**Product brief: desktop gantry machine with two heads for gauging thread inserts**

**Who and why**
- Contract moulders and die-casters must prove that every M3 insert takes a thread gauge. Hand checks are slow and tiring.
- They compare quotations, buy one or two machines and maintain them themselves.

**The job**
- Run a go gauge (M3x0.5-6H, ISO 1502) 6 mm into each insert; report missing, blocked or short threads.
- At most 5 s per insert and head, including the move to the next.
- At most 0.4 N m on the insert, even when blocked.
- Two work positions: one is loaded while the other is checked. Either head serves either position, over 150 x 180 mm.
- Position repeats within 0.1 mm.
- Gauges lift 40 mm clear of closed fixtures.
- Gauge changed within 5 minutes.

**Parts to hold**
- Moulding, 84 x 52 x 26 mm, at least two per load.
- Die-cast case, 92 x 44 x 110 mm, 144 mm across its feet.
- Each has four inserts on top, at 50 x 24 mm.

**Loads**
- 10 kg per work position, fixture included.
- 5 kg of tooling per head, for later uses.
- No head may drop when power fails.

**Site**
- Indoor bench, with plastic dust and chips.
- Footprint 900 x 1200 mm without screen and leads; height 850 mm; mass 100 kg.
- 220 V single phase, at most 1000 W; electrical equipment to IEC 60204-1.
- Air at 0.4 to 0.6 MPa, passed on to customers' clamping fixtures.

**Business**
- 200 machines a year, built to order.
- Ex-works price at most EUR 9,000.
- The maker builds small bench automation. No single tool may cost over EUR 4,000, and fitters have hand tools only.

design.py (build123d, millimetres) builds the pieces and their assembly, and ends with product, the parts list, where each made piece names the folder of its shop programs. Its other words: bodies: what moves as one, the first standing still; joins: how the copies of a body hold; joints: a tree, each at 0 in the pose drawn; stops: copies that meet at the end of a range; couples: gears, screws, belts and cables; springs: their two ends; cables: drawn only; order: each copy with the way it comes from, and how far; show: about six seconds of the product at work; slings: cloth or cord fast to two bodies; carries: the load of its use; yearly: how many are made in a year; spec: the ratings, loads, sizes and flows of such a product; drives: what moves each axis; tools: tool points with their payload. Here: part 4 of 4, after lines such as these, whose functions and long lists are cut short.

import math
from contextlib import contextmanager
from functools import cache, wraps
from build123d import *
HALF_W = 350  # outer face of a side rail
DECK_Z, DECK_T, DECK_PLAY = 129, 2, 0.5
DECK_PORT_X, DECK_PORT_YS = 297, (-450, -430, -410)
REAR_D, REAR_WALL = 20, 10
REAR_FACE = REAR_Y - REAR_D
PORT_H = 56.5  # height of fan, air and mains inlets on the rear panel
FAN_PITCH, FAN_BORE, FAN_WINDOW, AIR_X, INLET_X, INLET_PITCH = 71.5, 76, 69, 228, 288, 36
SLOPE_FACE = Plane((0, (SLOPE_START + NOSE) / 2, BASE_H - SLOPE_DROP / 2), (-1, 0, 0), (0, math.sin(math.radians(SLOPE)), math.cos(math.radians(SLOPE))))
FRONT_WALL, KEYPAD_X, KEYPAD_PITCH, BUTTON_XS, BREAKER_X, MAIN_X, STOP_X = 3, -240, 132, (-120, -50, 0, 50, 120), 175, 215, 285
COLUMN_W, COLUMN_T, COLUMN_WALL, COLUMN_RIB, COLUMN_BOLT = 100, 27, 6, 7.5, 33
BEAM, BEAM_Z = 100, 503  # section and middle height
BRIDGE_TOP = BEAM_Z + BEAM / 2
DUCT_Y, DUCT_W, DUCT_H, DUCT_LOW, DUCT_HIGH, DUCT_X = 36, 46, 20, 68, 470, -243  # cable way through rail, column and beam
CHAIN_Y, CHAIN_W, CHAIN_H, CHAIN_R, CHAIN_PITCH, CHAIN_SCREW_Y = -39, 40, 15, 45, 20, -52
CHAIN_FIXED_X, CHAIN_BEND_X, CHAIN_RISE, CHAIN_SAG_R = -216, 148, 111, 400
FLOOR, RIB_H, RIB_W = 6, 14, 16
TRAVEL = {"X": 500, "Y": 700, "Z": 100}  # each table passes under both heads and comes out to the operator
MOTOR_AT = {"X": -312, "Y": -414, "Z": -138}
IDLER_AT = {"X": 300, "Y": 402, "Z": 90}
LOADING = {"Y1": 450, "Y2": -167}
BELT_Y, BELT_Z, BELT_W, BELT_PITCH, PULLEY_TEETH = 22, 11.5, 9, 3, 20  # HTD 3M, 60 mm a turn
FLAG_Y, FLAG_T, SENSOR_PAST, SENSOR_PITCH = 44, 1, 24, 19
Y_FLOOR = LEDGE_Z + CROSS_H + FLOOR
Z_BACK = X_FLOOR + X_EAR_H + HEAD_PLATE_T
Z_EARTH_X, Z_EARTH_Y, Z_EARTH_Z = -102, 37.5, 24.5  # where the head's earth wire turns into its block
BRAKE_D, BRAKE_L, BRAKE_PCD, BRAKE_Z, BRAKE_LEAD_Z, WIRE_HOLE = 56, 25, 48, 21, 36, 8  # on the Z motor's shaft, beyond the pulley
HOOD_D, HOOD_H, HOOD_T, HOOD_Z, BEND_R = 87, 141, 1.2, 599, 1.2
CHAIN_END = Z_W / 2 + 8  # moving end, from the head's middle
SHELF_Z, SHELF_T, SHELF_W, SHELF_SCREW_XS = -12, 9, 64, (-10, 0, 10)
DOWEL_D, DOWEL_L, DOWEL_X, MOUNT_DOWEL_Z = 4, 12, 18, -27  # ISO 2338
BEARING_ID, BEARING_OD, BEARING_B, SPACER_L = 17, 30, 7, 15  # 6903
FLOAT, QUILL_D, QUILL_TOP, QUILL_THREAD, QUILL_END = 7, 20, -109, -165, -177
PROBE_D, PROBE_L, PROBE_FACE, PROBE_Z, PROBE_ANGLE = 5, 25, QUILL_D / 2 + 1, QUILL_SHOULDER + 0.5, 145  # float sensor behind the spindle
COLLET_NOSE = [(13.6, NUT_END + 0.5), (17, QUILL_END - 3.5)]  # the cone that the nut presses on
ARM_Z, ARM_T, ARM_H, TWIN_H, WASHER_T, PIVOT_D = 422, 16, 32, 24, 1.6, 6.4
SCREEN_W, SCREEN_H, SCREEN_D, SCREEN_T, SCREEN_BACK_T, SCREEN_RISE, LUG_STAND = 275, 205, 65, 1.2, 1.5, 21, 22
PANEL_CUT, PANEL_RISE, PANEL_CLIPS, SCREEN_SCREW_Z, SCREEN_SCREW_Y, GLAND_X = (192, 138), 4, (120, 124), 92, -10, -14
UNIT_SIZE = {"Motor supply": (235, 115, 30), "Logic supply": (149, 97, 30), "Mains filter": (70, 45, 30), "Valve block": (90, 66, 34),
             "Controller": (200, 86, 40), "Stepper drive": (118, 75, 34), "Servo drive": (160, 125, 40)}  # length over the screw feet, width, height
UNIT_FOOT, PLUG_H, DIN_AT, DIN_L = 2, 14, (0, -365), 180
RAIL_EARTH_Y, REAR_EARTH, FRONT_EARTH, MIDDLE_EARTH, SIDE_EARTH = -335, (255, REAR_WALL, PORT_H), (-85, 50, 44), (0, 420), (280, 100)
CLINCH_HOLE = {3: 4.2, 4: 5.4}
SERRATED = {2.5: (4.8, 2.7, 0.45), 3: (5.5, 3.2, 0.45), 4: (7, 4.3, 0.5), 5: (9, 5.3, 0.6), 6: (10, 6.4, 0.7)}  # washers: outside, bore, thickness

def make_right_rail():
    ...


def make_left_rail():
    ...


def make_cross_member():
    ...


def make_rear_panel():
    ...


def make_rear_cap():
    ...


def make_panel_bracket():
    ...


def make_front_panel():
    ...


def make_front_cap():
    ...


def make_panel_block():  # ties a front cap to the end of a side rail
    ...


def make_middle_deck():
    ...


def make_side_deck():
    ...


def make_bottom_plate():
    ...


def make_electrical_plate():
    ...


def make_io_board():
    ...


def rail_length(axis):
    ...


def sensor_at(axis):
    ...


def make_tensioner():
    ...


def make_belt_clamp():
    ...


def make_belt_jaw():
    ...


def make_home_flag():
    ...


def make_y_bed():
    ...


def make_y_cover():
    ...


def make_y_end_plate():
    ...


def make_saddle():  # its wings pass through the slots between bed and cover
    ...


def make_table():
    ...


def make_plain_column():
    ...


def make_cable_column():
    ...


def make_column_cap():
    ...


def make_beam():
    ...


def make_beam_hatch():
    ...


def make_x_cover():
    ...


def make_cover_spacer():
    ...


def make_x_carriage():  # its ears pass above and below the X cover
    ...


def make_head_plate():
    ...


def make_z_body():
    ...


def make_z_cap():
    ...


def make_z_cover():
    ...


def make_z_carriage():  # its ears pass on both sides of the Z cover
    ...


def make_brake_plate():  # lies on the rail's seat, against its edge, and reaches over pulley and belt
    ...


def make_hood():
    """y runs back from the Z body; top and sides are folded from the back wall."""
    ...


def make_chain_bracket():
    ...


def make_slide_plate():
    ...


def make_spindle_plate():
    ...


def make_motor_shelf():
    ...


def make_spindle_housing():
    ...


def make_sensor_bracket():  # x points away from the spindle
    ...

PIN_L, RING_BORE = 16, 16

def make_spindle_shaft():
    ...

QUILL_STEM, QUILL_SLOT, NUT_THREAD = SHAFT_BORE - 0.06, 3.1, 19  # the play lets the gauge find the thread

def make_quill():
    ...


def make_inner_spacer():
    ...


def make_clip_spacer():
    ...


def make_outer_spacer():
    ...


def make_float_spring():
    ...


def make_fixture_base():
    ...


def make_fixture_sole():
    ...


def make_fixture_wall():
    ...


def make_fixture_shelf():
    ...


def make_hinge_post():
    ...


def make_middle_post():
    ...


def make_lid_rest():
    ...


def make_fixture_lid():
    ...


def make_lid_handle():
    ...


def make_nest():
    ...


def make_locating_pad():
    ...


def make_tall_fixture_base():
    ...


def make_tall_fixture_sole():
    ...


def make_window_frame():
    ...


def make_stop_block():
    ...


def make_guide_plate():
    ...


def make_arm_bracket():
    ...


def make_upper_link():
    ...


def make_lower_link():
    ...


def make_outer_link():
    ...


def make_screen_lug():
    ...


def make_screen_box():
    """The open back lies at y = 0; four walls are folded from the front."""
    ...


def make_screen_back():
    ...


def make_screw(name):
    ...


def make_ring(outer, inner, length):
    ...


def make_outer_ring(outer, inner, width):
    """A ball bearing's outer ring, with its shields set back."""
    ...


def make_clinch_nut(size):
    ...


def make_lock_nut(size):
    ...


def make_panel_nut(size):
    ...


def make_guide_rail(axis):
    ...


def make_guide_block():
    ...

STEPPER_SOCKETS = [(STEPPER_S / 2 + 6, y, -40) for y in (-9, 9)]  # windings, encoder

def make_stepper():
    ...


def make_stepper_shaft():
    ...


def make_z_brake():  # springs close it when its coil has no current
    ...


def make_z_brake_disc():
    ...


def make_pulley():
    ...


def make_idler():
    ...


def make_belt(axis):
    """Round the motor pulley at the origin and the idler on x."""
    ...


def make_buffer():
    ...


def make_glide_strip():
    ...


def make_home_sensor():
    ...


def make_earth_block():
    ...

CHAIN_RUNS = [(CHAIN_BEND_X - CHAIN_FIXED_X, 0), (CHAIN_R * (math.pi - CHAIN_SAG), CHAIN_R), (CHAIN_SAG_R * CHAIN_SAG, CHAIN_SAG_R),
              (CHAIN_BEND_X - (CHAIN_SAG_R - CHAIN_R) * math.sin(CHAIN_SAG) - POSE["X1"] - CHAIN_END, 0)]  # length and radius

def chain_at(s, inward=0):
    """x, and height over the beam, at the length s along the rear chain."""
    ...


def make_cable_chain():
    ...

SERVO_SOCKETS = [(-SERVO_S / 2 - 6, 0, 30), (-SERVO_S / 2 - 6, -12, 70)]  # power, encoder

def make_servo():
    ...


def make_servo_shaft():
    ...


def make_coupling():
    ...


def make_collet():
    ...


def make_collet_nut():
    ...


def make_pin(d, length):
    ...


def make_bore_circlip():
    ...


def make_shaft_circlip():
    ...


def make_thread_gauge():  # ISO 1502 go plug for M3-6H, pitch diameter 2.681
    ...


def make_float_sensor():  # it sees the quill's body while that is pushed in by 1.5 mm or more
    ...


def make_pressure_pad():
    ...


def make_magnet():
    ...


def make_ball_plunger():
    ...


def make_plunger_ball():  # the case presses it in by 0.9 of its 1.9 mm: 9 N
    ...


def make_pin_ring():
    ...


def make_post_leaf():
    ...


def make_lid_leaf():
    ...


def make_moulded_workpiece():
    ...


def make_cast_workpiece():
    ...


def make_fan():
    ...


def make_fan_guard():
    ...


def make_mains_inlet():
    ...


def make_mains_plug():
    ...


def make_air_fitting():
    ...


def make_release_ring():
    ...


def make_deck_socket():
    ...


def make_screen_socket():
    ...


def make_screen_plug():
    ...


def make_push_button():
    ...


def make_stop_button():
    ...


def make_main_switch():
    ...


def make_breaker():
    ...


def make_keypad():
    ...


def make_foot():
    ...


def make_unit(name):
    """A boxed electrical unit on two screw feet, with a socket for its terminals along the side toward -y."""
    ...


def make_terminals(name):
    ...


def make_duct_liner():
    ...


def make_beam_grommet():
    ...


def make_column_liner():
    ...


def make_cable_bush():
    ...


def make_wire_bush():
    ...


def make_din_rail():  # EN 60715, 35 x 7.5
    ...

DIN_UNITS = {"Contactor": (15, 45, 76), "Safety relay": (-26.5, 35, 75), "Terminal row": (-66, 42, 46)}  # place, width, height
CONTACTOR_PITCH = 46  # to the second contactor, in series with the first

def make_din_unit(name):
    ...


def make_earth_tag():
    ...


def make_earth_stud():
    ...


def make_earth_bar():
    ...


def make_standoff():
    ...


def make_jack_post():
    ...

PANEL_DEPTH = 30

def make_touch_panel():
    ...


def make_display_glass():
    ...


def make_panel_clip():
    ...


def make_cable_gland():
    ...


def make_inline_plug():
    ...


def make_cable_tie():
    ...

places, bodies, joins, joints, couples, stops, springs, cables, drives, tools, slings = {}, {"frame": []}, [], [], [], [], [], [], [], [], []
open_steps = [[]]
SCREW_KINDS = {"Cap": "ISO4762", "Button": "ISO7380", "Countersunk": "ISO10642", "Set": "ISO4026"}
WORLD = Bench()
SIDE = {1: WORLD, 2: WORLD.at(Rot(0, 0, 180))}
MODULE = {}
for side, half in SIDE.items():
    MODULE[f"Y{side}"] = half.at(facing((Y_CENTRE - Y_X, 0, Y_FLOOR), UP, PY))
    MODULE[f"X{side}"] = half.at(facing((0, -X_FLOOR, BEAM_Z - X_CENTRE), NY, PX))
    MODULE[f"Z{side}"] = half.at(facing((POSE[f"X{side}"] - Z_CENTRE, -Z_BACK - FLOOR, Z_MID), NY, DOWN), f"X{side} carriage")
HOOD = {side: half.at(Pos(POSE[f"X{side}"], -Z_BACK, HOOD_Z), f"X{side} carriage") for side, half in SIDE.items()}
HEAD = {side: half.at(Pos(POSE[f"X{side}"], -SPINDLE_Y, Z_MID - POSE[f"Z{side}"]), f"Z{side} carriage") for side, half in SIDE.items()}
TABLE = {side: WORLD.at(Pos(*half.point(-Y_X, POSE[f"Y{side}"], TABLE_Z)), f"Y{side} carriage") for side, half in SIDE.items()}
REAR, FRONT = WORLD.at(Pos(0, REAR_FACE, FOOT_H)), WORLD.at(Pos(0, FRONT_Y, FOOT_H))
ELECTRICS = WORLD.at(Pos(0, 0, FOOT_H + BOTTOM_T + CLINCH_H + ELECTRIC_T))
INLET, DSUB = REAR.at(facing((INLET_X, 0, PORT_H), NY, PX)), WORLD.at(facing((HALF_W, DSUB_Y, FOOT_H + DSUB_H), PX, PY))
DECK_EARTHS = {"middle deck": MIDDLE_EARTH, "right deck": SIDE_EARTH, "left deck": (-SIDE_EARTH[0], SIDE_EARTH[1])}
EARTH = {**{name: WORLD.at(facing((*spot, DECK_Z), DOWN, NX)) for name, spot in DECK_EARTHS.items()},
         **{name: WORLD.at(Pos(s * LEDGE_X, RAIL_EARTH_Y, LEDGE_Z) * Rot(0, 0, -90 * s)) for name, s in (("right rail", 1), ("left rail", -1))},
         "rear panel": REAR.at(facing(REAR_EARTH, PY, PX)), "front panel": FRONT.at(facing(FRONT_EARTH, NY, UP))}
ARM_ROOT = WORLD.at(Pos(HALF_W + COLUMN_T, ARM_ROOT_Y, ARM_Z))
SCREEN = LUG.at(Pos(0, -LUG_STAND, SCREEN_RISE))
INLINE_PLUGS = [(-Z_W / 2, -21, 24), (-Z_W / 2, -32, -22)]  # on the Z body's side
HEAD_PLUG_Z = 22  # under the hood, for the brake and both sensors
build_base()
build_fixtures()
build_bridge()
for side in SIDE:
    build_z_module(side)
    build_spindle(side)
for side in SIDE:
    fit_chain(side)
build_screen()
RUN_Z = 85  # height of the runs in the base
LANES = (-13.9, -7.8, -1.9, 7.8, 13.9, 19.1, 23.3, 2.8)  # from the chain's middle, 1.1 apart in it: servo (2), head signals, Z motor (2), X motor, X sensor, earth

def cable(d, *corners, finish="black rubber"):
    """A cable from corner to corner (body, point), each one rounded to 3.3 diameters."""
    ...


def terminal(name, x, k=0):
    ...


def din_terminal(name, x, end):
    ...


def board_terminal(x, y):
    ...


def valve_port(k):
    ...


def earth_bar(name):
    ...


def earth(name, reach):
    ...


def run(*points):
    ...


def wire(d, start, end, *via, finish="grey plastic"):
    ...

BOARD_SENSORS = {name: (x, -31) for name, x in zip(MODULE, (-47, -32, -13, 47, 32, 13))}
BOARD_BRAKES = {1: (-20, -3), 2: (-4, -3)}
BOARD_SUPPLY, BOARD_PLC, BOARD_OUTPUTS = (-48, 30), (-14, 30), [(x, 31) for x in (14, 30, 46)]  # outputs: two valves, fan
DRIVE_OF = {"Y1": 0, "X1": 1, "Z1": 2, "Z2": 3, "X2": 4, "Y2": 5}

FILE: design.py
def wire_side(side):
    half, hood, head = SIDE[side], HOOD[side], HEAD[side]
    x_axis, y_axis, z_axis = (f"{axis}{side}" for axis in "XYZ")
    lanes = [CHAIN_Y + y for y in LANES]
    column_x, low, high = -HALF_W - COLUMN_WALL - 9, BRIDGE_TOP + CHAIN_H / 2, BRIDGE_TOP + CHAIN_H / 2 + CHAIN_RISE

    def to_beam(y, layer=0):
        corners = ((-255, RUN_Z - layer), (-295, DUCT_LOW - layer), (column_x - layer, DUCT_LOW - layer), (column_x - layer, DUCT_HIGH + layer))
        return [half.stop(x, y, z) for x, z in corners]

    def to_head(y):
        bend = [half.stop(x, y, BRIDGE_TOP + z) for x, z in (chain_at(CHAIN_RUNS[0][0] + s) for s in (*range(0, 127, 14), 165, 205, 245))]
        return to_beam(y) + [half.stop(DUCT_X, y, DUCT_HIGH), half.stop(DUCT_X, y, low), *bend, hood.stop(CHAIN_END + 44, Z_BACK + y, high - HOOD_Z)]

    def socket(name, k, reach):
        x, y, z = STEPPER_SOCKETS[k]
        return MODULE[name].stop(MOTOR_AT[name[0]] + x + reach, BELT_Y + y, z - FLOOR)

    def sensor(name, reach):
        return MODULE[name].stop(sensor_at(name[0]), FLAG_Y, -reach)

    for k in (0, 1):  # windings, encoder
        def drive(name):
            return terminal("Stepper drive", 16 * k - 8, DRIVE_OF[name])

        cable(5, *drive(y_axis), socket(y_axis, k, 110), socket(y_axis, k, 0))
        layer = 0 if k else 5.3
        cable(5, *drive(x_axis), *to_beam(lanes[5], layer), half.stop(DUCT_X + 8 * k, lanes[5], DUCT_HIGH + layer), socket(x_axis, k, 35 + 8 * k), socket(x_axis, k, 0))
        x, y = 6 * k - 6, Z_BACK + lanes[3 + k]
        cable(5, *drive(z_axis), *to_head(lanes[3 + k]), hood.stop(36, y, high - HOOD_Z), hood.stop(36, y, -10), hood.stop(x, 68, -10), hood.stop(x, 52, 18),
              socket(z_axis, k, 24), socket(z_axis, k, 0))
        x, y, z = INLINE_PLUGS[k]
        cable(5, *terminal("Servo drive", 16 * k - 8, side - 1), *to_head(lanes[k]), hood.stop(72, 77 + 6 * k, 84), hood.stop(48, 95 + 6 * k, 88), hood.stop(-42, 95 + 6 * k, 114 + 4 * k),
              hood.stop(x - 8, 78, 116 + 6 * k), hood.stop(x - 9, 12 - 4 * k, 116 + 6 * k), hood.stop(x - 7, y, 72), hood.stop(x - 7, y, z + 22))
        sx, sy, sz = SERVO_SOCKETS[k]
        loop = [(-58, 36, -70), (-58, -2, -52), (-54, -18, -4), (-51, -19, 44)] if k else [(-52, 38, -62), (-56, 0, -52), (-54, -8, -16), (-38, -2, 8)]
        cable(5, hood.stop(x - 7, y, z - 22), hood.stop(x - 7, y, -70), *[head.stop(*p) for p in loop], head.stop(sx - 4 * k, sy, sz + 7 * k + SHELF_Z + SHELF_T))
    board = {name: board_terminal(*spot) for name, spot in BOARD_SENSORS.items()}
    cable(3, *board[y_axis], half.stop(-185, -130, RUN_Z), sensor(y_axis, Y_FLOOR - RUN_Z), sensor(y_axis, 0))
    cable(3, *board[x_axis], *to_beam(lanes[6]), half.stop(DUCT_X + 18, lanes[6], DUCT_HIGH), half.stop(DUCT_X + 18, lanes[6], BEAM_Z + 31), sensor(x_axis, 44), sensor(x_axis, 0))

    def head_plug(x):
        return [hood.stop(math.copysign(22, x), 7, HEAD_PLUG_Z), hood.stop(x, 7, HEAD_PLUG_Z)]

    def through_bush(x, *points):
        return [MODULE[z_axis].stop(Z_EARTH_X + x + dx, Z_EARTH_Y + y, z) for dx, y, z in points]

    cable(4.5, *board[z_axis], *to_head(lanes[2]), hood.stop(66, 88, 73), hood.stop(50, 90.5, 70), hood.stop(4, 90.5, 8), hood.stop(6, 68, 12),
          hood.stop(38, 42, HEAD_PLUG_Z), *head_plug(38)[::-1])
    cable(3, *head_plug(-34), hood.stop(-34, 22, 44), sensor(z_axis, 28), sensor(z_axis, 0))
    cable(3, *head_plug(-38), hood.stop(-38, 12, 56), *through_bush(-1.4, (0, 0, -22), (0, 0, BRAKE_LEAD_Z), (-11.5, 0, BRAKE_LEAD_Z)))
    stay = head.at(Rot(0, 0, PROBE_ANGLE))
    stroke_loop = [hood.stop(-52, -12, -45), hood.stop(-52, -12, -148), *[head.stop(*p) for p in ((-52, 60, -120), (-52, 60, -84), (-52, 38, -84), (-46, 32, -108))]]
    cable(3, *head_plug(-33), hood.stop(-33, 7, -6), hood.stop(-52, 5, -24), *stroke_loop, stay.stop(PROBE_FACE + PROBE_L + 14, 0, PROBE_Z), stay.stop(PROBE_FACE + PROBE_L, 0, PROBE_Z))
    cable(2.6, *earth_bar(f"head {side}"), *to_head(lanes[7]), hood.stop(50, 94.5, 73), hood.stop(26, 94.5, 30), hood.stop(26, 94.5, -9),
          hood.stop(26, 50, -9), *through_bush(1.5, (0, 0, -30), (0, 0, Z_EARTH_Z), (0, 10.5, Z_EARTH_Z)), finish="green plastic")
    wire(3, din_terminal("Safety relay", 6 + 4 * side, 1), terminal("Stepper drive", 40, DRIVE_OF[z_axis]))  # the brake's 24 V
    wire(3, terminal("Stepper drive", -40, DRIVE_OF[z_axis]), board_terminal(*BOARD_BRAKES[side]))
    for k, y in enumerate(DECK_PORT_YS):  # fixture air and signals
        x = DECK_PORT_X * (1 if side == 2 else -1)
        port = [WORLD.stop(x, y, DECK_Z + DECK_T - (12 if k == 2 else 8)), WORLD.stop(x, y, RUN_Z)]
        wire(4, port, terminal("Controller", 60 + 10 * side) if k == 2 else valve_port(2 * side - 2 + k), (0.8 * x, -345),
             finish="grey plastic" if k == 2 else "blue plastic")


def wire_base():
    desk = FRONT.at(Location(SLOPE_FACE))

    def from_desk(x, depth, lane=None):
        past_motor = [WORLD.stop(-lane, 455, 72)] if lane else []
        return [desk.stop(x, 0, -depth), desk.stop(x, 0, -60), *past_motor, WORLD.stop(-(lane or x), 350, 76)]

    behind = DIN_AT[1] - 62
    for x, colour in ((-7, "brown plastic"), (7, "blue plastic")):  # live, neutral
        wire(2.8, [INLET.stop(x, 4, -30), INLET.stop(x, 4, -70)], terminal("Mains filter", 14 + x), finish=colour)
        wire(2.8, terminal("Mains filter", x - 14), from_desk(MAIN_X + x, 42), (215 + x, -330), finish=colour)
        feed = from_desk(BREAKER_X + x, 35, MAIN_X - 12) if x < 0 else from_desk(MAIN_X + 2, 42)
        wire(2.8, feed, din_terminal("Contactor", CONTACTOR_PITCH - x, 1), finish=colour)
        wire(2.8, din_terminal("Contactor", CONTACTOR_PITCH + 3 - x, 1), terminal("Logic supply", 20 - x), finish=colour)
        wire(2.8, din_terminal("Contactor", CONTACTOR_PITCH - x, -1)[:2], din_terminal("Contactor", x, -1)[:2],
             *[(DIN_AT[0] + DIN_UNITS["Contactor"][0] + u, behind + x / 2) for u in (CONTACTOR_PITCH - x, x)], finish=colour)  # from one contactor to the other
        wire(2.8, din_terminal("Contactor", x, 1), terminal("Motor supply", 80 + x), finish=colour)
    cable(2.8, *[desk.stop(x, 0, -depth) for x, depth in ((MAIN_X - 2, 42), (MAIN_X - 2, 54), (BREAKER_X + 7, 54), (BREAKER_X + 7, 35))], finish="brown plastic")
    earthed = {"inlet": [INLET.stop(0, 4, -30), INLET.stop(0, 4, -70)], "motor supply": terminal("Motor supply", 98), "logic supply": terminal("Logic supply", 50),
               "servo drive 1": terminal("Servo drive", 62), "servo drive 2": terminal("Servo drive", 62, 1),
               "left rail": earth("left rail", 14) + run((-265, RAIL_EARTH_Y), (-200, -300), (60, -300)), "right rail": earth("right rail", 14),
               "rear panel": earth("rear panel", 40), "front panel": earth("front panel", 150) + run((FRONT_EARTH[0], 300)),
               **{deck: earth(deck, DECK_Z - RUN_Z) for deck in DECK_EARTHS}}
    for name, end in earthed.items():
        wire(2.8, earth_bar(name), end, finish="green plastic")
    wire(5, terminal("Motor supply", 40), din_terminal("Terminal row", 0, -1), (-105, behind))
    for k in range(6):
        wire(4, din_terminal("Terminal row", 6 * k - 15, 1), terminal("Stepper drive", 30, k))
        wire(4, terminal("Controller", 12 * k - 80), terminal("Stepper drive", -30, k))
    for k in (0, 1):
        wire(5, din_terminal("Contactor", 26 * k - 13, 1), terminal("Servo drive", 50, k))
        wire(4, terminal("Controller", 12 * k - 6), terminal("Servo drive", -50, k))
    wire(4, terminal("Logic supply", -10), board_terminal(*BOARD_SUPPLY))
    wire(4, terminal("Logic supply", -25), terminal("Controller", 20))
    wire(3, terminal("Logic supply", -40), din_terminal("Safety relay", 6, 1))
    wire(3, din_terminal("Safety relay", 0, 1), din_terminal("Contactor", 19, 1))  # each contactor's coil and mirror contact
    wire(3, din_terminal("Safety relay", 3, 1), din_terminal("Contactor", CONTACTOR_PITCH + 19, 1), (28, -295))
    wire(3, din_terminal("Safety relay", -13, 1), terminal("Controller", 36))
    wire(5, board_terminal(*BOARD_PLC), terminal("Controller", 30))
    for s, colour in ((-1, "red plastic"), (1, "black plastic")):
        *valves, fan = (board_terminal(x + 1.25 * s, y) for x, y in BOARD_OUTPUTS)
        for k, valve in enumerate(valves):
            wire(1.5, valve, terminal("Valve block", 54 * k - 27 + 3 * s), finish=colour)
        wire(1.5, fan, [REAR.stop(4 * s, y, PORT_H) for y in (REAR_WALL + 25, 54 - 2 * s)], (125 + 2 * s, -330), (125 + 2 * s, behind - 17 - 2 * s), finish=colour)
    wire(4, [REAR.stop(AIR_X, 8, PORT_H), REAR.stop(AIR_X, 70, PORT_H)], valve_port(4), (AIR_X, -320), finish="blue plastic")
    wire(4, from_desk(STOP_X, 42), din_terminal("Safety relay", -6, 1), (-STOP_X, 250))
    wire(4, from_desk(KEYPAD_X, 12), terminal("Controller", 62))
    for k, x in enumerate(BUTTON_XS):
        wire(3, from_desk(x, 32), terminal("Controller", 56 - 4 * k) if x else din_terminal("Safety relay", -9, 1))  # the middle one resets the stop
    wire(5, [DSUB.stop(0, 0, -9), DSUB.stop(0, 0, -70)], terminal("Controller", 86))
    cable(6.5, SCREEN.stop(GLAND_X, PANEL_DEPTH - SCREEN_D, -20), SCREEN.stop(GLAND_X, -20, -45), SCREEN.stop(GLAND_X, -20, -150), WORLD.stop(626, -76, 90),
          WORLD.stop(602, -54, 28), WORLD.stop(552, -10, 4), WORLD.stop(440, 84, 4), WORLD.stop(392, 114, 14), WORLD.stop(388, 114, 134), DSUB.stop(0, 64, 26),
          DSUB.stop(0, 30, 26))
    cable(7, INLET.stop(0, 4, 58), INLET.stop(0, 4, 72), WORLD.stop(INLET_X, REAR_FACE - 90, 66))


for side in SIDE:
    wire_side(side)
wire_base()


# ---------------------------------------------------------------- product
def made(material, finish, *names):
    return {name: {"folder": name.lower().replace(" ", "_"), "material": material, "finish": finish} for name in names}


def thread(male, d, pitch, start, end):
    return {"male": male, "d": d, "pitch": pitch, "from": [0, 0, start], "to": [0, 0, end]}


def tapped(part):
    return [{"male": False, "d": h["d"], "pitch": h["pitch"], "from": h["at"], "to": tuple(Vector(h["at"]) - Vector(h["way"]) * h["depth"])}
            for h in part.hole_table if h["kind"] == "tap"]


def bought(name, material, finish, grams, *threads, **more):
    return {"bought": name, "material": material, "finish": finish, "grams": grams, **({"threads": list(threads)} if threads else {}), **more}


ANODISED, POWDER = "#cfcfd6 anodised aluminium", "#d8d6dc paint"
GUIDE = "profile rail and carriage miniature 15, standard, 4.61 kN, rail cut to length"
STEPPER = "closed-loop stepper motor NEMA 23, 56 x 74, D shaft 8 x 35, 1.2 N m, 3 A, with 1000-line encoder"
SERVO = "AC servo motor 60 frame, 220 V 200 W, 0.64 N m, peak 1.9 N m, 3000 rpm, with 17-bit encoder"
BRAKE = "spring-applied holding brake 1.5 N m, 24 V 7 W, D bore 8, 56 x 25, with flange and varistor"
PLUNGER = "smooth ball plunger with collar 8 x 9, stroke 1.9, 6 to 12 N"
HINGE, FITTING, PANEL = "butt hinge 40 x 24 x 2, stainless", "bulkhead push-in fitting M12x1 for 4 mm tube", "7-inch touch panel 800 x 480, 24 V 7 W, RS232"

pieces = {
    **made("aluminium 6063-T6", ANODISED, "Right rail", "Left rail", "Rear panel", "Front panel", "Y bed", "Y cover", "Saddle", "Plain column", "Cable column",
           "Beam", "X cover", "X carriage", "Z body", "Panel bracket"),
    **made("aluminium 6061-T6", ANODISED, "Cross member", "Panel block", "Belt clamp", "Belt jaw", "Table", "Cover spacer", "Head plate", "Z cap", "Z carriage",
           "Slide plate", "Spindle plate", "Motor shelf", "Spindle housing", "Brake plate"),
    **made("aluminium 6061-T6", "#b0aca8 anodised aluminium", "Arm bracket", "Upper link", "Lower link", "Outer link", "Screen lug"),
    **made("aluminium 5052-H32", ANODISED, "Middle deck", "Side deck", "Z cover"),
    **made("aluminium 5052-H32", "aluminium", "Electrical plate", "Bottom plate"),
    **made("stainless steel 304", "stainless steel", "Rear cap", "Front cap", "Y end plate", "Column cap", "Home flag", "Beam hatch", "Sensor bracket"),
    **made("stainless steel 303", "stainless steel", "Inner spacer", "Clip spacer", "Outer spacer"),
    **made("mild steel S235", "zinc steel", "Tensioner"),
    **made("steel DC01", POWDER, "Hood", "Chain bracket"),
    **made("steel DC01", "#b4b0bc paint", "Screen box", "Screen back"),
    **made("alloy steel 42CrMo4", "ground steel", "Spindle shaft", "Quill"),
    **made("spring steel", "spring steel", "Float spring"),
    **made("acetal (POM)", "black plastic", "Fixture base", "Fixture sole", "Fixture wall", "Fixture shelf", "Hinge post", "Middle post", "Lid rest", "Nest", "Locating pad",
           "Tall fixture base", "Tall fixture sole", "Window frame", "Stop block"),
    **made("acrylic", "clear", "Fixture lid", "Lid handle", "Guide plate"),
    **made("FR4", "green plastic", "IO board"),
    **{name: {"bought": f"{SCREW_KINDS[name.split()[0]]} {name.split()[2]}", "finish": "zinc steel"} for name in places if " screw M" in name},
    **{f"Clinch nut M{size}": {"bought": f"CLINCH M{size}"} for size in CLINCH_HOLE},
    **{f"Lock nut M{size}": {"bought": f"ISO10511 M{size}"} for size in (3, 4)},
    **{f"Panel nut M{size}": bought(f"panel nut M{size}x1", "brass", "nickel", round(0.18 * size, 1), thread(False, size, 1, 0, 3)) for size in (12, 19, 22)},
    **{f"{name} {ring} ring": {"bought": f"BEARING {number}"} for name, number in (("Idler bearing", 685), ("Spindle bearing", 6903)) for ring in ("inner", "outer")},
    **{f"{axis} guide rail": bought(GUIDE, "bearing steel", "ground steel", round(1.06 * rail_length(axis))) for axis in TRAVEL},
    **{f"{axis} belt": bought(f"timing belt HTD 3M, 9 wide, steel cord, endless, {2 * (IDLER_AT[axis] - MOTOR_AT[axis]) + PULLEY_TEETH * BELT_PITCH} long",
                              "rubber", "black rubber", round((IDLER_AT[axis] - MOTOR_AT[axis]) / 22), flexible=True) for axis in TRAVEL},
    **{f"Serrated washer M{size}": bought(f"serrated safety washer for M{size}, {outer} x {inner} x {t}", "spring steel", "zinc steel", round(0.0062 * (outer ** 2 - inner ** 2) * t, 2))
       for size, (outer, inner, t) in SERRATED.items()},
    "Guide block": bought(GUIDE, "bearing steel", "ground steel", 59, *tapped(make_guide_block())),
    "Stepper": bought(STEPPER, "laminated steel", "black paint", 640),
    "Stepper shaft": bought(STEPPER, "steel", "ground steel", 160),
    "Z brake": bought(BRAKE, "mild steel", "blackened steel", 290),
    "Z brake disc": bought(BRAKE, "steel", "blackened steel", 20),
    "Pulley": bought("timing pulley HTD 3M, 20 teeth, 9 mm belt, bore 8, two flanges", "aluminium 6061", "aluminium", 10, *tapped(make_pulley())),
    "Idler": bought("toothed idler pulley HTD 3M, 20 teeth, 9 mm belt, stepped bore 11, two flanges", "aluminium 6061", "aluminium", 5),
    "Shim ring": bought("shim ring 5 x 7 x 1", "steel", "steel", 0.2),
    "Buffer": bought("polyurethane stop block 15.5 x 15 x 15.5 with a steel sleeve for M6", "TPU", "black plastic", 5),
    "Glide strip": bought("self-adhesive nylon glide strip 80 x 10 x 1", "PA6", "white plastic", 1),
    "Home sensor": bought("slotted optical sensor 24 V, NPN", "PBT", "black plastic", 4),
    "Earth block": bought("brass earth terminal block, two M2.5", "brass", "brass", 8, *tapped(make_earth_block())),
    "Cable chain": bought("cable drag chain 10 x 35, R45, 38 links, with end links", "PA6", "#303032 plastic", 210),
    "Inline plug": bought("keyed inline plug and socket, 6 poles, 250 V 9 A, with adhesive mount", "PA6", "white plastic", 12),
    "Power plug": bought("keyed inline plug and socket, 4 poles, 250 V 9 A, with adhesive mount", "PA6", "white plastic", 12),
    "Encoder plug": bought("keyed inline plug and socket, 9 poles, 250 V 9 A, with adhesive mount", "PA6", "white plastic", 12),
    "Cable tie": bought("cable tie 2.5 with adhesive mount", "PA6", "white plastic", 1),
    "Servo": bought(SERVO, "aluminium", "#262422 paint", 720),
    "Servo shaft": bought(SERVO, "steel", "ground steel", 180),
    "Coupling": bought("slit clamp coupling 38 x 44, bores 14 and 17, 8 N m", "aluminium 7075", "#b0a098 anodised aluminium", 105, *tapped(make_coupling())),
    "Bore circlip": bought("internal circlip DIN 472 30 x 1.2", "spring steel", "blackened steel", 2, flexible=True),
    "Shaft circlip": bought("external circlip DIN 471 17 x 1", "spring steel", "blackened steel", 1, flexible=True),
    "Collet": bought("spring collet ER16, 4 mm", "spring steel", "ground steel", 18),
    "Collet nut": bought("collet nut ER16 mini, M19x1", "steel", "blackened steel", 16, thread(False, NUT_THREAD, 1, COLLET_NOSE[1][1], QUILL_THREAD - 1)),
    "Thread gauge": bought("go thread plug gauge M3x0.5-6H, ISO 1502, hardened, ground and lapped, certified, shank 4, 78 long", "tool steel", "ground steel", 7),
    "Float sensor": bought("inductive proximity sensor M5x0.5, 25 long, range 1.5 mm, 24 V, NPN", "stainless steel", "stainless steel", 4, thread(True, PROBE_D, 0.5, 0, PROBE_L)),
    "Sensor nut": bought("sensor nut M5x0.5", "brass", "nickel", 0.9, thread(False, PROBE_D, 0.5, 0, 3)),
    "Dowel": {"bought": "ISO2338 4x12"},
    "Cross pin": {"bought": "ISO2338 3x16"},
    "Table dowel": {"bought": "ISO2338 6x16"},
    "Pin ring": {"bought": "ORING 16x1.5"},
    "Friction washer": {"bought": "NYLON M6"},
    "Post leaf": bought(HINGE, "stainless steel", "stainless steel", 12),
    "Lid leaf": bought(HINGE, "stainless steel", "stainless steel", 9),
    "Pressure pad": bought("rubber bumper 10 x 20, 40 Shore A, with a tapped steel insert M4", "rubber", "black rubber", 3, *tapped(make_pressure_pad())),
    "Magnet": {"bought": "MAGNET 10x4"},
    "Ball plunger": bought(PLUNGER, "stainless steel", "stainless steel", 1.5),
    "Plunger ball": bought(PLUNGER, "hardened steel", "ground steel", 1.1),
    "Moulded workpiece": bought("customer's moulding with four M3 inserts", "PA6-GF30", "#242426 plastic", 60, prop=True),
    "Cast workpiece": bought("customer's die-cast case with four M3 inserts", "aluminium", "#8c8a8a paint", 300, prop=True),
    "Fan": bought("axial fan 80 x 80 x 25, 24 V 2 W, 64 m3/h", "PBT", "black plastic", 80, *tapped(make_fan())),
    "Fan guard": bought("wire finger guard for an 80 mm fan", "steel", "chrome", 16),
    "Mains inlet": bought("IEC appliance inlet C14, 250 V 10 A, with fuse, screwed", "PA6 V0", "black plastic", 18),
    "Mains plug": bought("mains cord with IEC C13 connector, 250 V 10 A", "PVC", "black plastic", 40),
    "Air fitting": bought(FITTING, "brass", "nickel", 16, thread(True, 12, 1, 0, -15)),
    "Release ring": bought(FITTING, "acetal", "black plastic", 0.5),
    "Deck socket": bought("round signal socket M12x1 for a panel, 4 pins, 125 V 5 A", "zinc", "nickel", 7, thread(True, 12, 1, 0, -8)),
    "Screen socket": bought("D-sub panel socket, 9 poles, 5 A", "PBT", "black plastic", 6),
    "Screen plug": bought("D-sub plug, 9 poles, with side-entry hood", "PVC", "black plastic", 22),
    "Push button": bought("panel push button 19 mm, momentary, flush, lit, 24 V 5 A", "stainless steel", "stainless steel", 22, thread(True, 19, 1, 0, -14)),
    "Stop button": bought("red mushroom e-stop switch for a 22.3 hole, latching, 2 NC, 24 V 3 A", "PA6", "red plastic", 55, thread(True, 22, 1, 0, -14)),
    "Main switch": bought("two-pole rotary mains switch for a 22.3 hole, 250 V 10 A", "PA6 V0", "black plastic", 40, thread(True, 22, 1, 0, -14)),
    "Keypad": bought("membrane keypad with display, 24 V 1 W", "ABS", "#20303c plastic", 60),
    "Foot": bought("rubber foot 40 x 20 with M6 stud", "rubber", "black rubber", 35, thread(True, 6, 1, 0, 10)),
    "Motor supply": bought("enclosed power supply 48 V 350 W, 7.3 A, 215 x 115 x 30, with screw feet", "aluminium", "aluminium", 760),
    "Logic supply": bought("enclosed power supply 24 V 100 W, 4.5 A, 129 x 97 x 30, with screw feet", "aluminium", "aluminium", 340),
    "Mains filter": bought("mains filter 250 V 10 A", "steel", "nickel", 150),
    "Valve block": bought("two pneumatic solenoid valves 5/2 on a manifold, 24 V DC 3 W", "aluminium", "aluminium", 300),
    "Controller": bought("motion PLC, 8 pulse axes, RS232, 24 V 10 W", "ABS V0", "#505458 plastic", 480),
    "Stepper drive": bought("closed-loop stepper drive 24 to 50 V, 5 A peak", "aluminium", "black paint", 280),
    "Servo drive": bought("AC servo drive 220 V 200 W, 1.6 A, peak 5.8 A", "ABS V0", "#3a3c40 plastic", 750),

    **{f"{name} terminals": bought(f"pluggable terminal strip, pitch 5.08, {length - 22} long, 250 V 12 A", "PA6 V0", "green plastic", round(length / 7))
       for name, (length, _, _) in UNIT_SIZE.items()},
    "Duct liner": bought("oval push-in cable grommet 46 x 20", "TPE", "black rubber", 4),
    "Beam grommet": bought("oval push-in cable grommet 34 x 38", "TPE", "black rubber", 2),
    "Column liner": bought("self-adhesive grommet strip 7 x 1", "TPE", "black rubber", 1),
    "Cable bush": bought("push-in cable grommet for a 10 mm hole", "TPE", "black rubber", 0.4),
    "Wire bush": bought("push-in cable grommet for an 8 mm hole", "TPE", "black rubber", 0.3),
    "Toothed washer": bought("toothed lock washer DIN 6797 M4", "spring steel", "zinc steel", 0.14),
    "DIN rail": bought("DIN rail 35 x 7.5, 180 long", "steel", "zinc steel", 68),
    "Breaker": bought("push-to-reset thermal circuit breaker for a panel, neck M12x1, 250 V 8 A", "PA6 V0", "black plastic", 20, thread(True, 12, 1, -FRONT_WALL, 7)),
    "Contactor": bought("contactor 230 V 12 A, 24 V coil, with mirror contact, DIN rail clip", "PA6 V0", "grey plastic", 240),
    "Safety relay": bought("two-channel safety relay 24 V with manual reset, feedback loop and signal contact, low DIN 43880 housing 35 x 68 high, DIN rail clip", "PA6 V0", "yellow plastic", 150),
    "Terminal row": bought("distribution terminal block 2 x 7 poles, 32 A, DIN rail clip", "PA6 V0", "grey plastic", 70),
    "Earth tag": bought("ring terminal M4 for one earth wire", "copper", "tin", 1.5),
    "Earth stud": {"bought": "STUD M4x10"},
    "Earth bar": bought("earth terminal bar, 14 spring clamps for 2.5 mm2", "brass", "brass", 130),
    "Jack post": bought("D-sub jack post M3, 6 high", "brass", "nickel", 0.9, thread(True, 3, 0.5, 0, -4), *tapped(make_jack_post())),
    "Standoff": bought("hexagon standoff M3 x 8, male and female", "brass", "brass", 1.6, thread(True, 3, 0.5, 0, -4), *tapped(make_standoff())),
    "Touch panel": bought(PANEL, "ABS", "#24242e plastic", 520, *tapped(make_touch_panel())),
    "Display glass": bought(PANEL, "glass", "#a4aef0 plastic", 30),
    "Panel clip": bought("mounting clip of the touch panel", "steel", "zinc steel", 10),
    "Cable gland": bought("low cable gland M12x1 with strain relief, for 6.5 mm cable", "PA6", "black plastic", 3, thread(True, 12, 1, 0, -8)),
}

# Z presses the quill in by 6.5 of its 7 mm and then stands, so a blocked hole cannot drive it solid. The gauge draws itself 6 mm into the insert, and backs out.
# The float sensor must come on at touch-down (else the insert is missing) and go off while the gauge turns in (else the thread is blocked or short).
# It turns in at 300 rpm under a limit of 0.29 N m; at a dead stop the spindle's inertia adds an estimated 1.3 N m. The insert may take only 0.4, and the slip clutch for that is still missing.
GAUGING = [{"move": {"Z1": 50, "Z2": 76.5, "float 1": 6.5, "float 2": 6.5}, "seconds": 0.4},
           {"move": {"float 1": 0.5, "float 2": 0.5, "spindle 1": 4320, "spindle 2": 4320}, "seconds": 2.4, "steady": True},
           {"move": {"float 1": 6.5, "float 2": 6.5, "spindle 1": 0, "spindle 2": 0}, "seconds": 0.7},
           {"move": {"Z1": 0, "Z2": 0, "float 1": 0, "float 2": 0}, "seconds": 0.3}]


def copies(name, part):
    return [place * part for place in places[name]]


if __name__ == "__main__":
    assembly = Compound(children=[
        *copies("Right rail", make_right_rail()),  # Right rail
        *copies("Cross member", make_cross_member()),  # Cross member
        *copies("Left rail", make_left_rail()),  # Left rail
        *copies("Duct liner", make_duct_liner()),  # Duct liner
        *copies("Cable bush", make_cable_bush()),  # Cable bush
        *copies("Earth tag", make_earth_tag()),  # Earth tag
        *copies("Toothed washer", make_ring(8, 4.3, 0.5)),  # Toothed washer
        *copies("Y bed", make_y_bed()),  # Y bed
        *copies("Stepper", make_stepper()),  # Stepper
        *copies("Stepper shaft", make_stepper_shaft()),  # Stepper shaft
        *copies("Pulley", make_pulley()),  # Pulley
        *copies("Guide block", make_guide_block()),  # Guide block
        *copies("Y guide rail", make_guide_rail("Y")),  # Y guide rail
        *copies("Buffer", make_buffer()),  # Buffer
        *copies("Home sensor", make_home_sensor()),  # Home sensor
        *copies("Tensioner", make_tensioner()),  # Tensioner
        *copies("Idler", make_idler()),  # Idler
        *copies("Idler bearing inner ring", make_ring(6.9, 5, 5)),  # Idler bearing inner ring
        *copies("Idler bearing outer ring", make_outer_ring(11, 7, 5)),  # Idler bearing outer ring
        *copies("Shim ring", make_ring(7, 5.1, 1)),  # Shim ring
        *copies("Y belt", make_belt("Y")),  # Y belt
        *copies("Belt clamp", make_belt_clamp()),  # Belt clamp
        *copies("Belt jaw", make_belt_jaw()),  # Belt jaw
        *copies("Home flag", make_home_flag()),  # Home flag
        *copies("Saddle", make_saddle()),  # Saddle
        *copies("Glide strip", make_glide_strip()),  # Glide strip
        *copies("Y cover", make_y_cover()),  # Y cover
        *copies("Y end plate", make_y_end_plate()),  # Y end plate
        *copies("Table", make_table()),  # Table
        *copies("Table dowel", make_pin(6, 16)),  # Table dowel
        *copies("Bottom plate", make_bottom_plate()),  # Bottom plate
        *copies("Electrical plate", make_electrical_plate()),  # Electrical plate
        *copies("Motor supply", make_unit("Motor supply")),  # Motor supply
        *copies("Motor supply terminals", make_terminals("Motor supply")),  # Motor supply terminals
        *copies("Logic supply", make_unit("Logic supply")),  # Logic supply
        *copies("Logic supply terminals", make_terminals("Logic supply")),  # Logic supply terminals
        *copies("Mains filter", make_unit("Mains filter")),  # Mains filter
        *copies("Mains filter terminals", make_terminals("Mains filter")),  # Mains filter terminals
        *copies("Valve block", make_unit("Valve block")),  # Valve block
        *copies("Valve block terminals", make_terminals("Valve block")),  # Valve block terminals
        *copies("Controller", make_unit("Controller")),  # Controller
        *copies("Controller terminals", make_terminals("Controller")),  # Controller terminals
        *copies("Stepper drive", make_unit("Stepper drive")),  # Stepper drive
        *copies("Stepper drive terminals", make_terminals("Stepper drive")),  # Stepper drive terminals
        *copies("Servo drive", make_unit("Servo drive")),  # Servo drive
        *copies("Servo drive terminals", make_terminals("Servo drive")),  # Servo drive terminals
        *copies("DIN rail", make_din_rail()),  # DIN rail
        *copies("Earth bar", make_earth_bar()),  # Earth bar
        *copies("Breaker", make_breaker()),  # Breaker
        *copies("Contactor", make_din_unit("Contactor")),  # Contactor
        *copies("Safety relay", make_din_unit("Safety relay")),  # Safety relay
        *copies("Terminal row", make_din_unit("Terminal row")),  # Terminal row
        *copies("Standoff", make_standoff()),  # Standoff
        *copies("IO board", make_io_board()),  # IO board
        *copies("Foot", make_foot()),  # Foot
        *copies("Middle deck", make_middle_deck()),  # Middle deck
        *copies("Earth stud", make_earth_stud()),  # Earth stud
        *copies("Side deck", make_side_deck()),  # Side deck
        *copies("Release ring", make_release_ring()),  # Release ring
        *copies("Air fitting", make_air_fitting()),  # Air fitting
        *copies("Deck socket", make_deck_socket()),  # Deck socket
        *copies("Rear panel", make_rear_panel()),  # Rear panel
        *copies("Panel bracket", make_panel_bracket()),  # Panel bracket
        *copies("Fan", make_fan()),  # Fan
        *copies("Fan guard", make_fan_guard()),  # Fan guard
        *copies("Mains inlet", make_mains_inlet()),  # Mains inlet
        *copies("Panel block", make_panel_block()),  # Panel block
        *copies("Front panel", make_front_panel()),  # Front panel
        *copies("Push button", make_push_button()),  # Push button
        *copies("Stop button", make_stop_button()),  # Stop button
        *copies("Main switch", make_main_switch()),  # Main switch
        *copies("Keypad", make_keypad()),  # Keypad
        *copies("Rear cap", make_rear_cap()),  # Rear cap
        *copies("Front cap", make_front_cap()),  # Front cap
        *copies("Screen socket", make_screen_socket()),  # Screen socket
        *copies("Jack post", make_jack_post()),  # Jack post
        *copies("Screen plug", make_screen_plug()),  # Screen plug
        *copies("Mains plug", make_mains_plug()),  # Mains plug
        *copies("Fixture base", make_fixture_base()),  # Fixture base
        *copies("Fixture sole", make_fixture_sole()),  # Fixture sole
        *copies("Fixture wall", make_fixture_wall()),  # Fixture wall
        *copies("Fixture shelf", make_fixture_shelf()),  # Fixture shelf
        *copies("Hinge post", make_hinge_post()),  # Hinge post
        *copies("Middle post", make_middle_post()),  # Middle post
        *copies("Lid rest", make_lid_rest()),  # Lid rest
        *copies("Nest", make_nest()),  # Nest
        *copies("Locating pad", make_locating_pad()),  # Locating pad
        *copies("Moulded workpiece", make_moulded_workpiece()),  # Moulded workpiece
        *copies("Fixture lid", make_fixture_lid()),  # Fixture lid
        *copies("Lid handle", make_lid_handle()),  # Lid handle
        *copies("Magnet", make_magnet()),  # Magnet
        *copies("Pressure pad", make_pressure_pad()),  # Pressure pad
        *copies("Post leaf", make_post_leaf()),  # Post leaf
        *copies("Lid leaf", make_lid_leaf()),  # Lid leaf
        *copies("Tall fixture base", make_tall_fixture_base()),  # Tall fixture base
        *copies("Tall fixture sole", make_tall_fixture_sole()),  # Tall fixture sole
        *copies("Window frame", make_window_frame()),  # Window frame
        *copies("Stop block", make_stop_block()),  # Stop block
        *copies("Cast workpiece", make_cast_workpiece()),  # Cast workpiece
        *copies("Guide plate", make_guide_plate()),  # Guide plate
        *copies("Ball plunger", make_ball_plunger()),  # Ball plunger
        *copies("Plunger ball", make_plunger_ball()),  # Plunger ball
        *copies("Plain column", make_plain_column()),  # Plain column
        *copies("Cable column", make_cable_column()),  # Cable column
        *copies("Column liner", make_column_liner()),  # Column liner
        *copies("Beam", make_beam()),  # Beam
        *copies("Dowel", make_pin(DOWEL_D, DOWEL_L)),  # Dowel
        *copies("Beam hatch", make_beam_hatch()),  # Beam hatch
        *copies("Beam grommet", make_beam_grommet()),  # Beam grommet
        *copies("X guide rail", make_guide_rail("X")),  # X guide rail
        *copies("X belt", make_belt("X")),  # X belt
        *copies("X carriage", make_x_carriage()),  # X carriage
        *copies("Cover spacer", make_cover_spacer()),  # Cover spacer
        *copies("X cover", make_x_cover()),  # X cover
        *copies("Head plate", make_head_plate()),  # Head plate
        *copies("Column cap", make_column_cap()),  # Column cap
        *copies("Z body", make_z_body()),  # Z body
        *copies("Hood", make_hood()),  # Hood
        *copies("Chain bracket", make_chain_bracket()),  # Chain bracket
        *copies("Wire bush", make_wire_bush()),  # Wire bush
        *copies("Earth block", make_earth_block()),  # Earth block
        *copies("Z guide rail", make_guide_rail("Z")),  # Z guide rail
        *copies("Z belt", make_belt("Z")),  # Z belt
        *copies("Z carriage", make_z_carriage()),  # Z carriage
        *copies("Brake plate", make_brake_plate()),  # Brake plate
        *copies("Z brake", make_z_brake()),  # Z brake
        *copies("Z brake disc", make_z_brake_disc()),  # Z brake disc
        *copies("Z cap", make_z_cap()),  # Z cap
        *copies("Z cover", make_z_cover()),  # Z cover
        *copies("Inline plug", make_inline_plug()),  # Inline plug
        *copies("Power plug", make_inline_plug()),  # Power plug
        *copies("Encoder plug", make_inline_plug()),  # Encoder plug
        *copies("Cable tie", make_cable_tie()),  # Cable tie
        *copies("Slide plate", make_slide_plate()),  # Slide plate
        *copies("Spindle plate", make_spindle_plate()),  # Spindle plate
        *copies("Spindle housing", make_spindle_housing()),  # Spindle housing
        *copies("Spindle bearing inner ring", make_ring(21.2, BEARING_ID, BEARING_B)),  # Spindle bearing inner ring
        *copies("Spindle bearing outer ring", make_outer_ring(BEARING_OD, 21.3, BEARING_B)),  # Spindle bearing outer ring
        *copies("Spindle shaft", make_spindle_shaft()),  # Spindle shaft
        *copies("Outer spacer", make_outer_spacer()),  # Outer spacer
        *copies("Inner spacer", make_inner_spacer()),  # Inner spacer
        *copies("Bore circlip", make_bore_circlip()),  # Bore circlip
        *copies("Clip spacer", make_clip_spacer()),  # Clip spacer
        *copies("Shaft circlip", make_shaft_circlip()),  # Shaft circlip
        *copies("Float spring", make_float_spring()),  # Float spring
        *copies("Quill", make_quill()),  # Quill
        *copies("Cross pin", make_pin(3, PIN_L)),  # Cross pin
        *copies("Pin ring", make_pin_ring()),  # Pin ring
        *copies("Collet", make_collet()),  # Collet
        *copies("Thread gauge", make_thread_gauge()),  # Thread gauge
        *copies("Collet nut", make_collet_nut()),  # Collet nut
        *copies("Sensor bracket", make_sensor_bracket()),  # Sensor bracket
        *copies("Float sensor", make_float_sensor()),  # Float sensor
        *copies("Sensor nut", make_panel_nut(PROBE_D)),  # Sensor nut
        *copies("Coupling", make_coupling()),  # Coupling
        *copies("Motor shelf", make_motor_shelf()),  # Motor shelf
        *copies("Servo", make_servo()),  # Servo
        *copies("Servo shaft", make_servo_shaft()),  # Servo shaft
        *copies("Cable chain", make_cable_chain()),  # Cable chain
        *copies("Arm bracket", make_arm_bracket()),  # Arm bracket
        *copies("Lower link", make_lower_link()),  # Lower link
        *copies("Friction washer", make_ring(12, 6.4, WASHER_T)),  # Friction washer
        *copies("Outer link", make_outer_link()),  # Outer link
        *copies("Upper link", make_upper_link()),  # Upper link
        *copies("Screen back", make_screen_back()),  # Screen back
        *copies("Screen lug", make_screen_lug()),  # Screen lug
        *copies("Screen box", make_screen_box()),  # Screen box
        *copies("Display glass", make_display_glass()),  # Display glass
        *copies("Touch panel", make_touch_panel()),  # Touch panel
        *copies("Panel clip", make_panel_clip()),  # Panel clip
        *copies("Cable gland", make_cable_gland()),  # Cable gland
        *copies("Cap screw M6x20", make_screw("ISO4762 M6x20")),  # Cap screw M6x20
        *copies("Button screw M4x6", make_screw("ISO7380 M4x6")),  # Button screw M4x6
        *copies("Set screw M4x4", make_screw("ISO4026 M4x4")),  # Set screw M4x4
        *copies("Cap screw M4x10", make_screw("ISO4762 M4x10")),  # Cap screw M4x10
        *copies("Cap screw M3x12", make_screw("ISO4762 M3x12")),  # Cap screw M3x12
        *copies("Cap screw M6x25", make_screw("ISO4762 M6x25")),  # Cap screw M6x25
        *copies("Button screw M3x8", make_screw("ISO7380 M3x8")),  # Button screw M3x8
        *copies("Button screw M4x10", make_screw("ISO7380 M4x10")),  # Button screw M4x10
        *copies("Button screw M5x16", make_screw("ISO7380 M5x16")),  # Button screw M5x16
        *copies("Cap screw M3x20", make_screw("ISO4762 M3x20")),  # Cap screw M3x20
        *copies("Cap screw M3x10", make_screw("ISO4762 M3x10")),  # Cap screw M3x10
        *copies("Cap screw M5x12", make_screw("ISO4762 M5x12")),  # Cap screw M5x12
        *copies("Clinch nut M4", make_clinch_nut(4)),  # Clinch nut M4
        *copies("Button screw M4x8", make_screw("ISO7380 M4x8")),  # Button screw M4x8
        *copies("Button screw M4x5", make_screw("ISO7380 M4x5")),  # Button screw M4x5
        *copies("Button screw M3x6", make_screw("ISO7380 M3x6")),  # Button screw M3x6
        *copies("Panel nut M12", make_panel_nut(12)),  # Panel nut M12
        *copies("Button screw M4x45", make_screw("ISO7380 M4x45")),  # Button screw M4x45
        *copies("Lock nut M4", make_lock_nut(4)),  # Lock nut M4
        *copies("Button screw M3x10", make_screw("ISO7380 M3x10")),  # Button screw M3x10
        *copies("Cap screw M5x16", make_screw("ISO4762 M5x16")),  # Cap screw M5x16
        *copies("Cap screw M5x20", make_screw("ISO4762 M5x20")),  # Cap screw M5x20
        *copies("Panel nut M19", make_panel_nut(19)),  # Panel nut M19
        *copies("Panel nut M22", make_panel_nut(22)),  # Panel nut M22
        *copies("Cap screw M4x12", make_screw("ISO4762 M4x12")),  # Cap screw M4x12
        *copies("Cap screw M4x16", make_screw("ISO4762 M4x16")),  # Cap screw M4x16
        *copies("Countersunk screw M4x20", make_screw("ISO10642 M4x20")),  # Countersunk screw M4x20
        *copies("Clinch nut M3", make_clinch_nut(3)),  # Clinch nut M3
        *copies("Button screw M2.5x10", make_screw("ISO7380 M2.5x10")),  # Button screw M2.5x10
        *copies("Button screw M3x16", make_screw("ISO7380 M3x16")),  # Button screw M3x16
        *copies("Cap screw M5x10", make_screw("ISO4762 M5x10")),  # Cap screw M5x10
        *copies("Countersunk screw M3x8", make_screw("ISO10642 M3x8")),  # Countersunk screw M3x8
        *copies("Countersunk screw M3x10", make_screw("ISO10642 M3x10")),  # Countersunk screw M3x10
        *copies("Lock nut M3", make_lock_nut(3)),  # Lock nut M3
        *copies("Button screw M5x12", make_screw("ISO7380 M5x12")),  # Button screw M5x12
        *copies("Cap screw M6x65", make_screw("ISO4762 M6x65")),  # Cap screw M6x65
        *copies("Cap screw M6x45", make_screw("ISO4762 M6x45")),  # Cap screw M6x45
        *copies("Button screw M3x30", make_screw("ISO7380 M3x30")),  # Button screw M3x30
        *copies("Button screw M4x12", make_screw("ISO7380 M4x12")),  # Button screw M4x12
        *copies("Countersunk screw M4x10", make_screw("ISO10642 M4x10")),  # Countersunk screw M4x10
        *copies("Serrated washer M2.5", make_ring(*SERRATED[2.5])),  # Serrated washer M2.5
        *copies("Serrated washer M3", make_ring(*SERRATED[3])),  # Serrated washer M3
        *copies("Serrated washer M4", make_ring(*SERRATED[4])),  # Serrated washer M4
        *copies("Serrated washer M5", make_ring(*SERRATED[5])),  # Serrated washer M5
        *copies("Serrated washer M6", make_ring(*SERRATED[6])),  # Serrated washer M6
    ])

product = {
    "name": "Desktop gantry machine with two heads for gauging thread inserts",
    "yearly": 200,
    "pieces": pieces,
    "bodies": bodies,
    "joins": joins,
    "joints": joints,
    "stops": stops,
    "couples": couples,
    "springs": springs,
    "slings": slings,
    "drives": drives,
    "tools": tools,
    # Mains, 220 V 4.5 A: fused inlet > filter > main switch > breaker > logic supply, and > two contactors in series > motor supply and both servo drives.
    # Earth: inlet > earth bar, with a clamp for each wire > supplies, servo drives, both side rails, both end panels, the three decks and both heads.
    # Serrated washers and bare threads carry it on to cross members, Y beds, columns, beams, Z bodies and hoods.
    # 48 V 7.3 A: motor supply > terminal row > six stepper drives (5 A peak for 3 A motors).
    # 24 V 4.5 A: logic supply > PLC, safety relay and I/O board; the PLC passes it on to touch panel, keypad, buttons and deck sockets.
    # Each stepper has a winding cable (4 x 0.5) and a shielded encoder cable to its drive: Y under the deck, X up a column, Z on through the chain.
    # Each Z brake, 24 V 0.3 A: safety relay > brake output of its Z drive > I/O board > head cable (6 x 0.25) > plug under the hood. It closes at a stop, a drive alarm or a mains failure.
    # Each servo has a power cable (three phases and its case's earth) and an encoder cable, through column and chain to an inline plug, and on in a loop for the Z stroke.
    # No two plugs of a head fit each other: servo power (220 V) has 4 poles, its encoder (5 V) 9, and brake and sensors (24 V) 6. The sockets are on the side that feeds.
    # Six home sensors and two float sensors (3 cores each; those of a head through its head cable), two valves and the fan hang on the I/O board.
    # No lead fits a socket of another pin-out there: the supply has a JST VH plug, the brakes PH, valves and fan XH.
    # Each drive's control cable brings step, direction and enable from the PLC, and takes back its alarm; a servo's also torque limit and torque reached.
    # The stop button's two contacts open the safety relay, whose output holds both contactors: all eight drives lose power, and the logic stays live.
    # The contactors' mirror contacts lie in the relay's feedback loop: it resets only when both have dropped out.
    # The relay's signal contact tells the PLC, which ends the program and drops every enable; after the reset nothing moves until start is pressed, and the axes home first.
    # Air, 0.4 to 0.6 MPa: rear fitting > valve block > two deck fittings a side, for fixtures with air clamps; the two fixtures here use none.
    "cables": cables,
    "order": open_steps[0],
    "show": [{"move": {"X1": 28, "Y1": -41, "X2": -20, "Y2": -111}, "seconds": 0.6}, *GAUGING,
             {"move": {"X1": 300, "X2": 300, "Z1": -30, **LOADING}, "seconds": 1.2},
             {"move": {"X1": 0, "Y1": 0, "X2": 0, "Y2": 0, "Z1": 0}, "seconds": 1.1}],
    "carries": [{"on": [f"Table-{side}"], "newtons": 100} for side in SIDE],
    "spec": {"grams": 85000, "volts": 220, "watts": 1000},
}
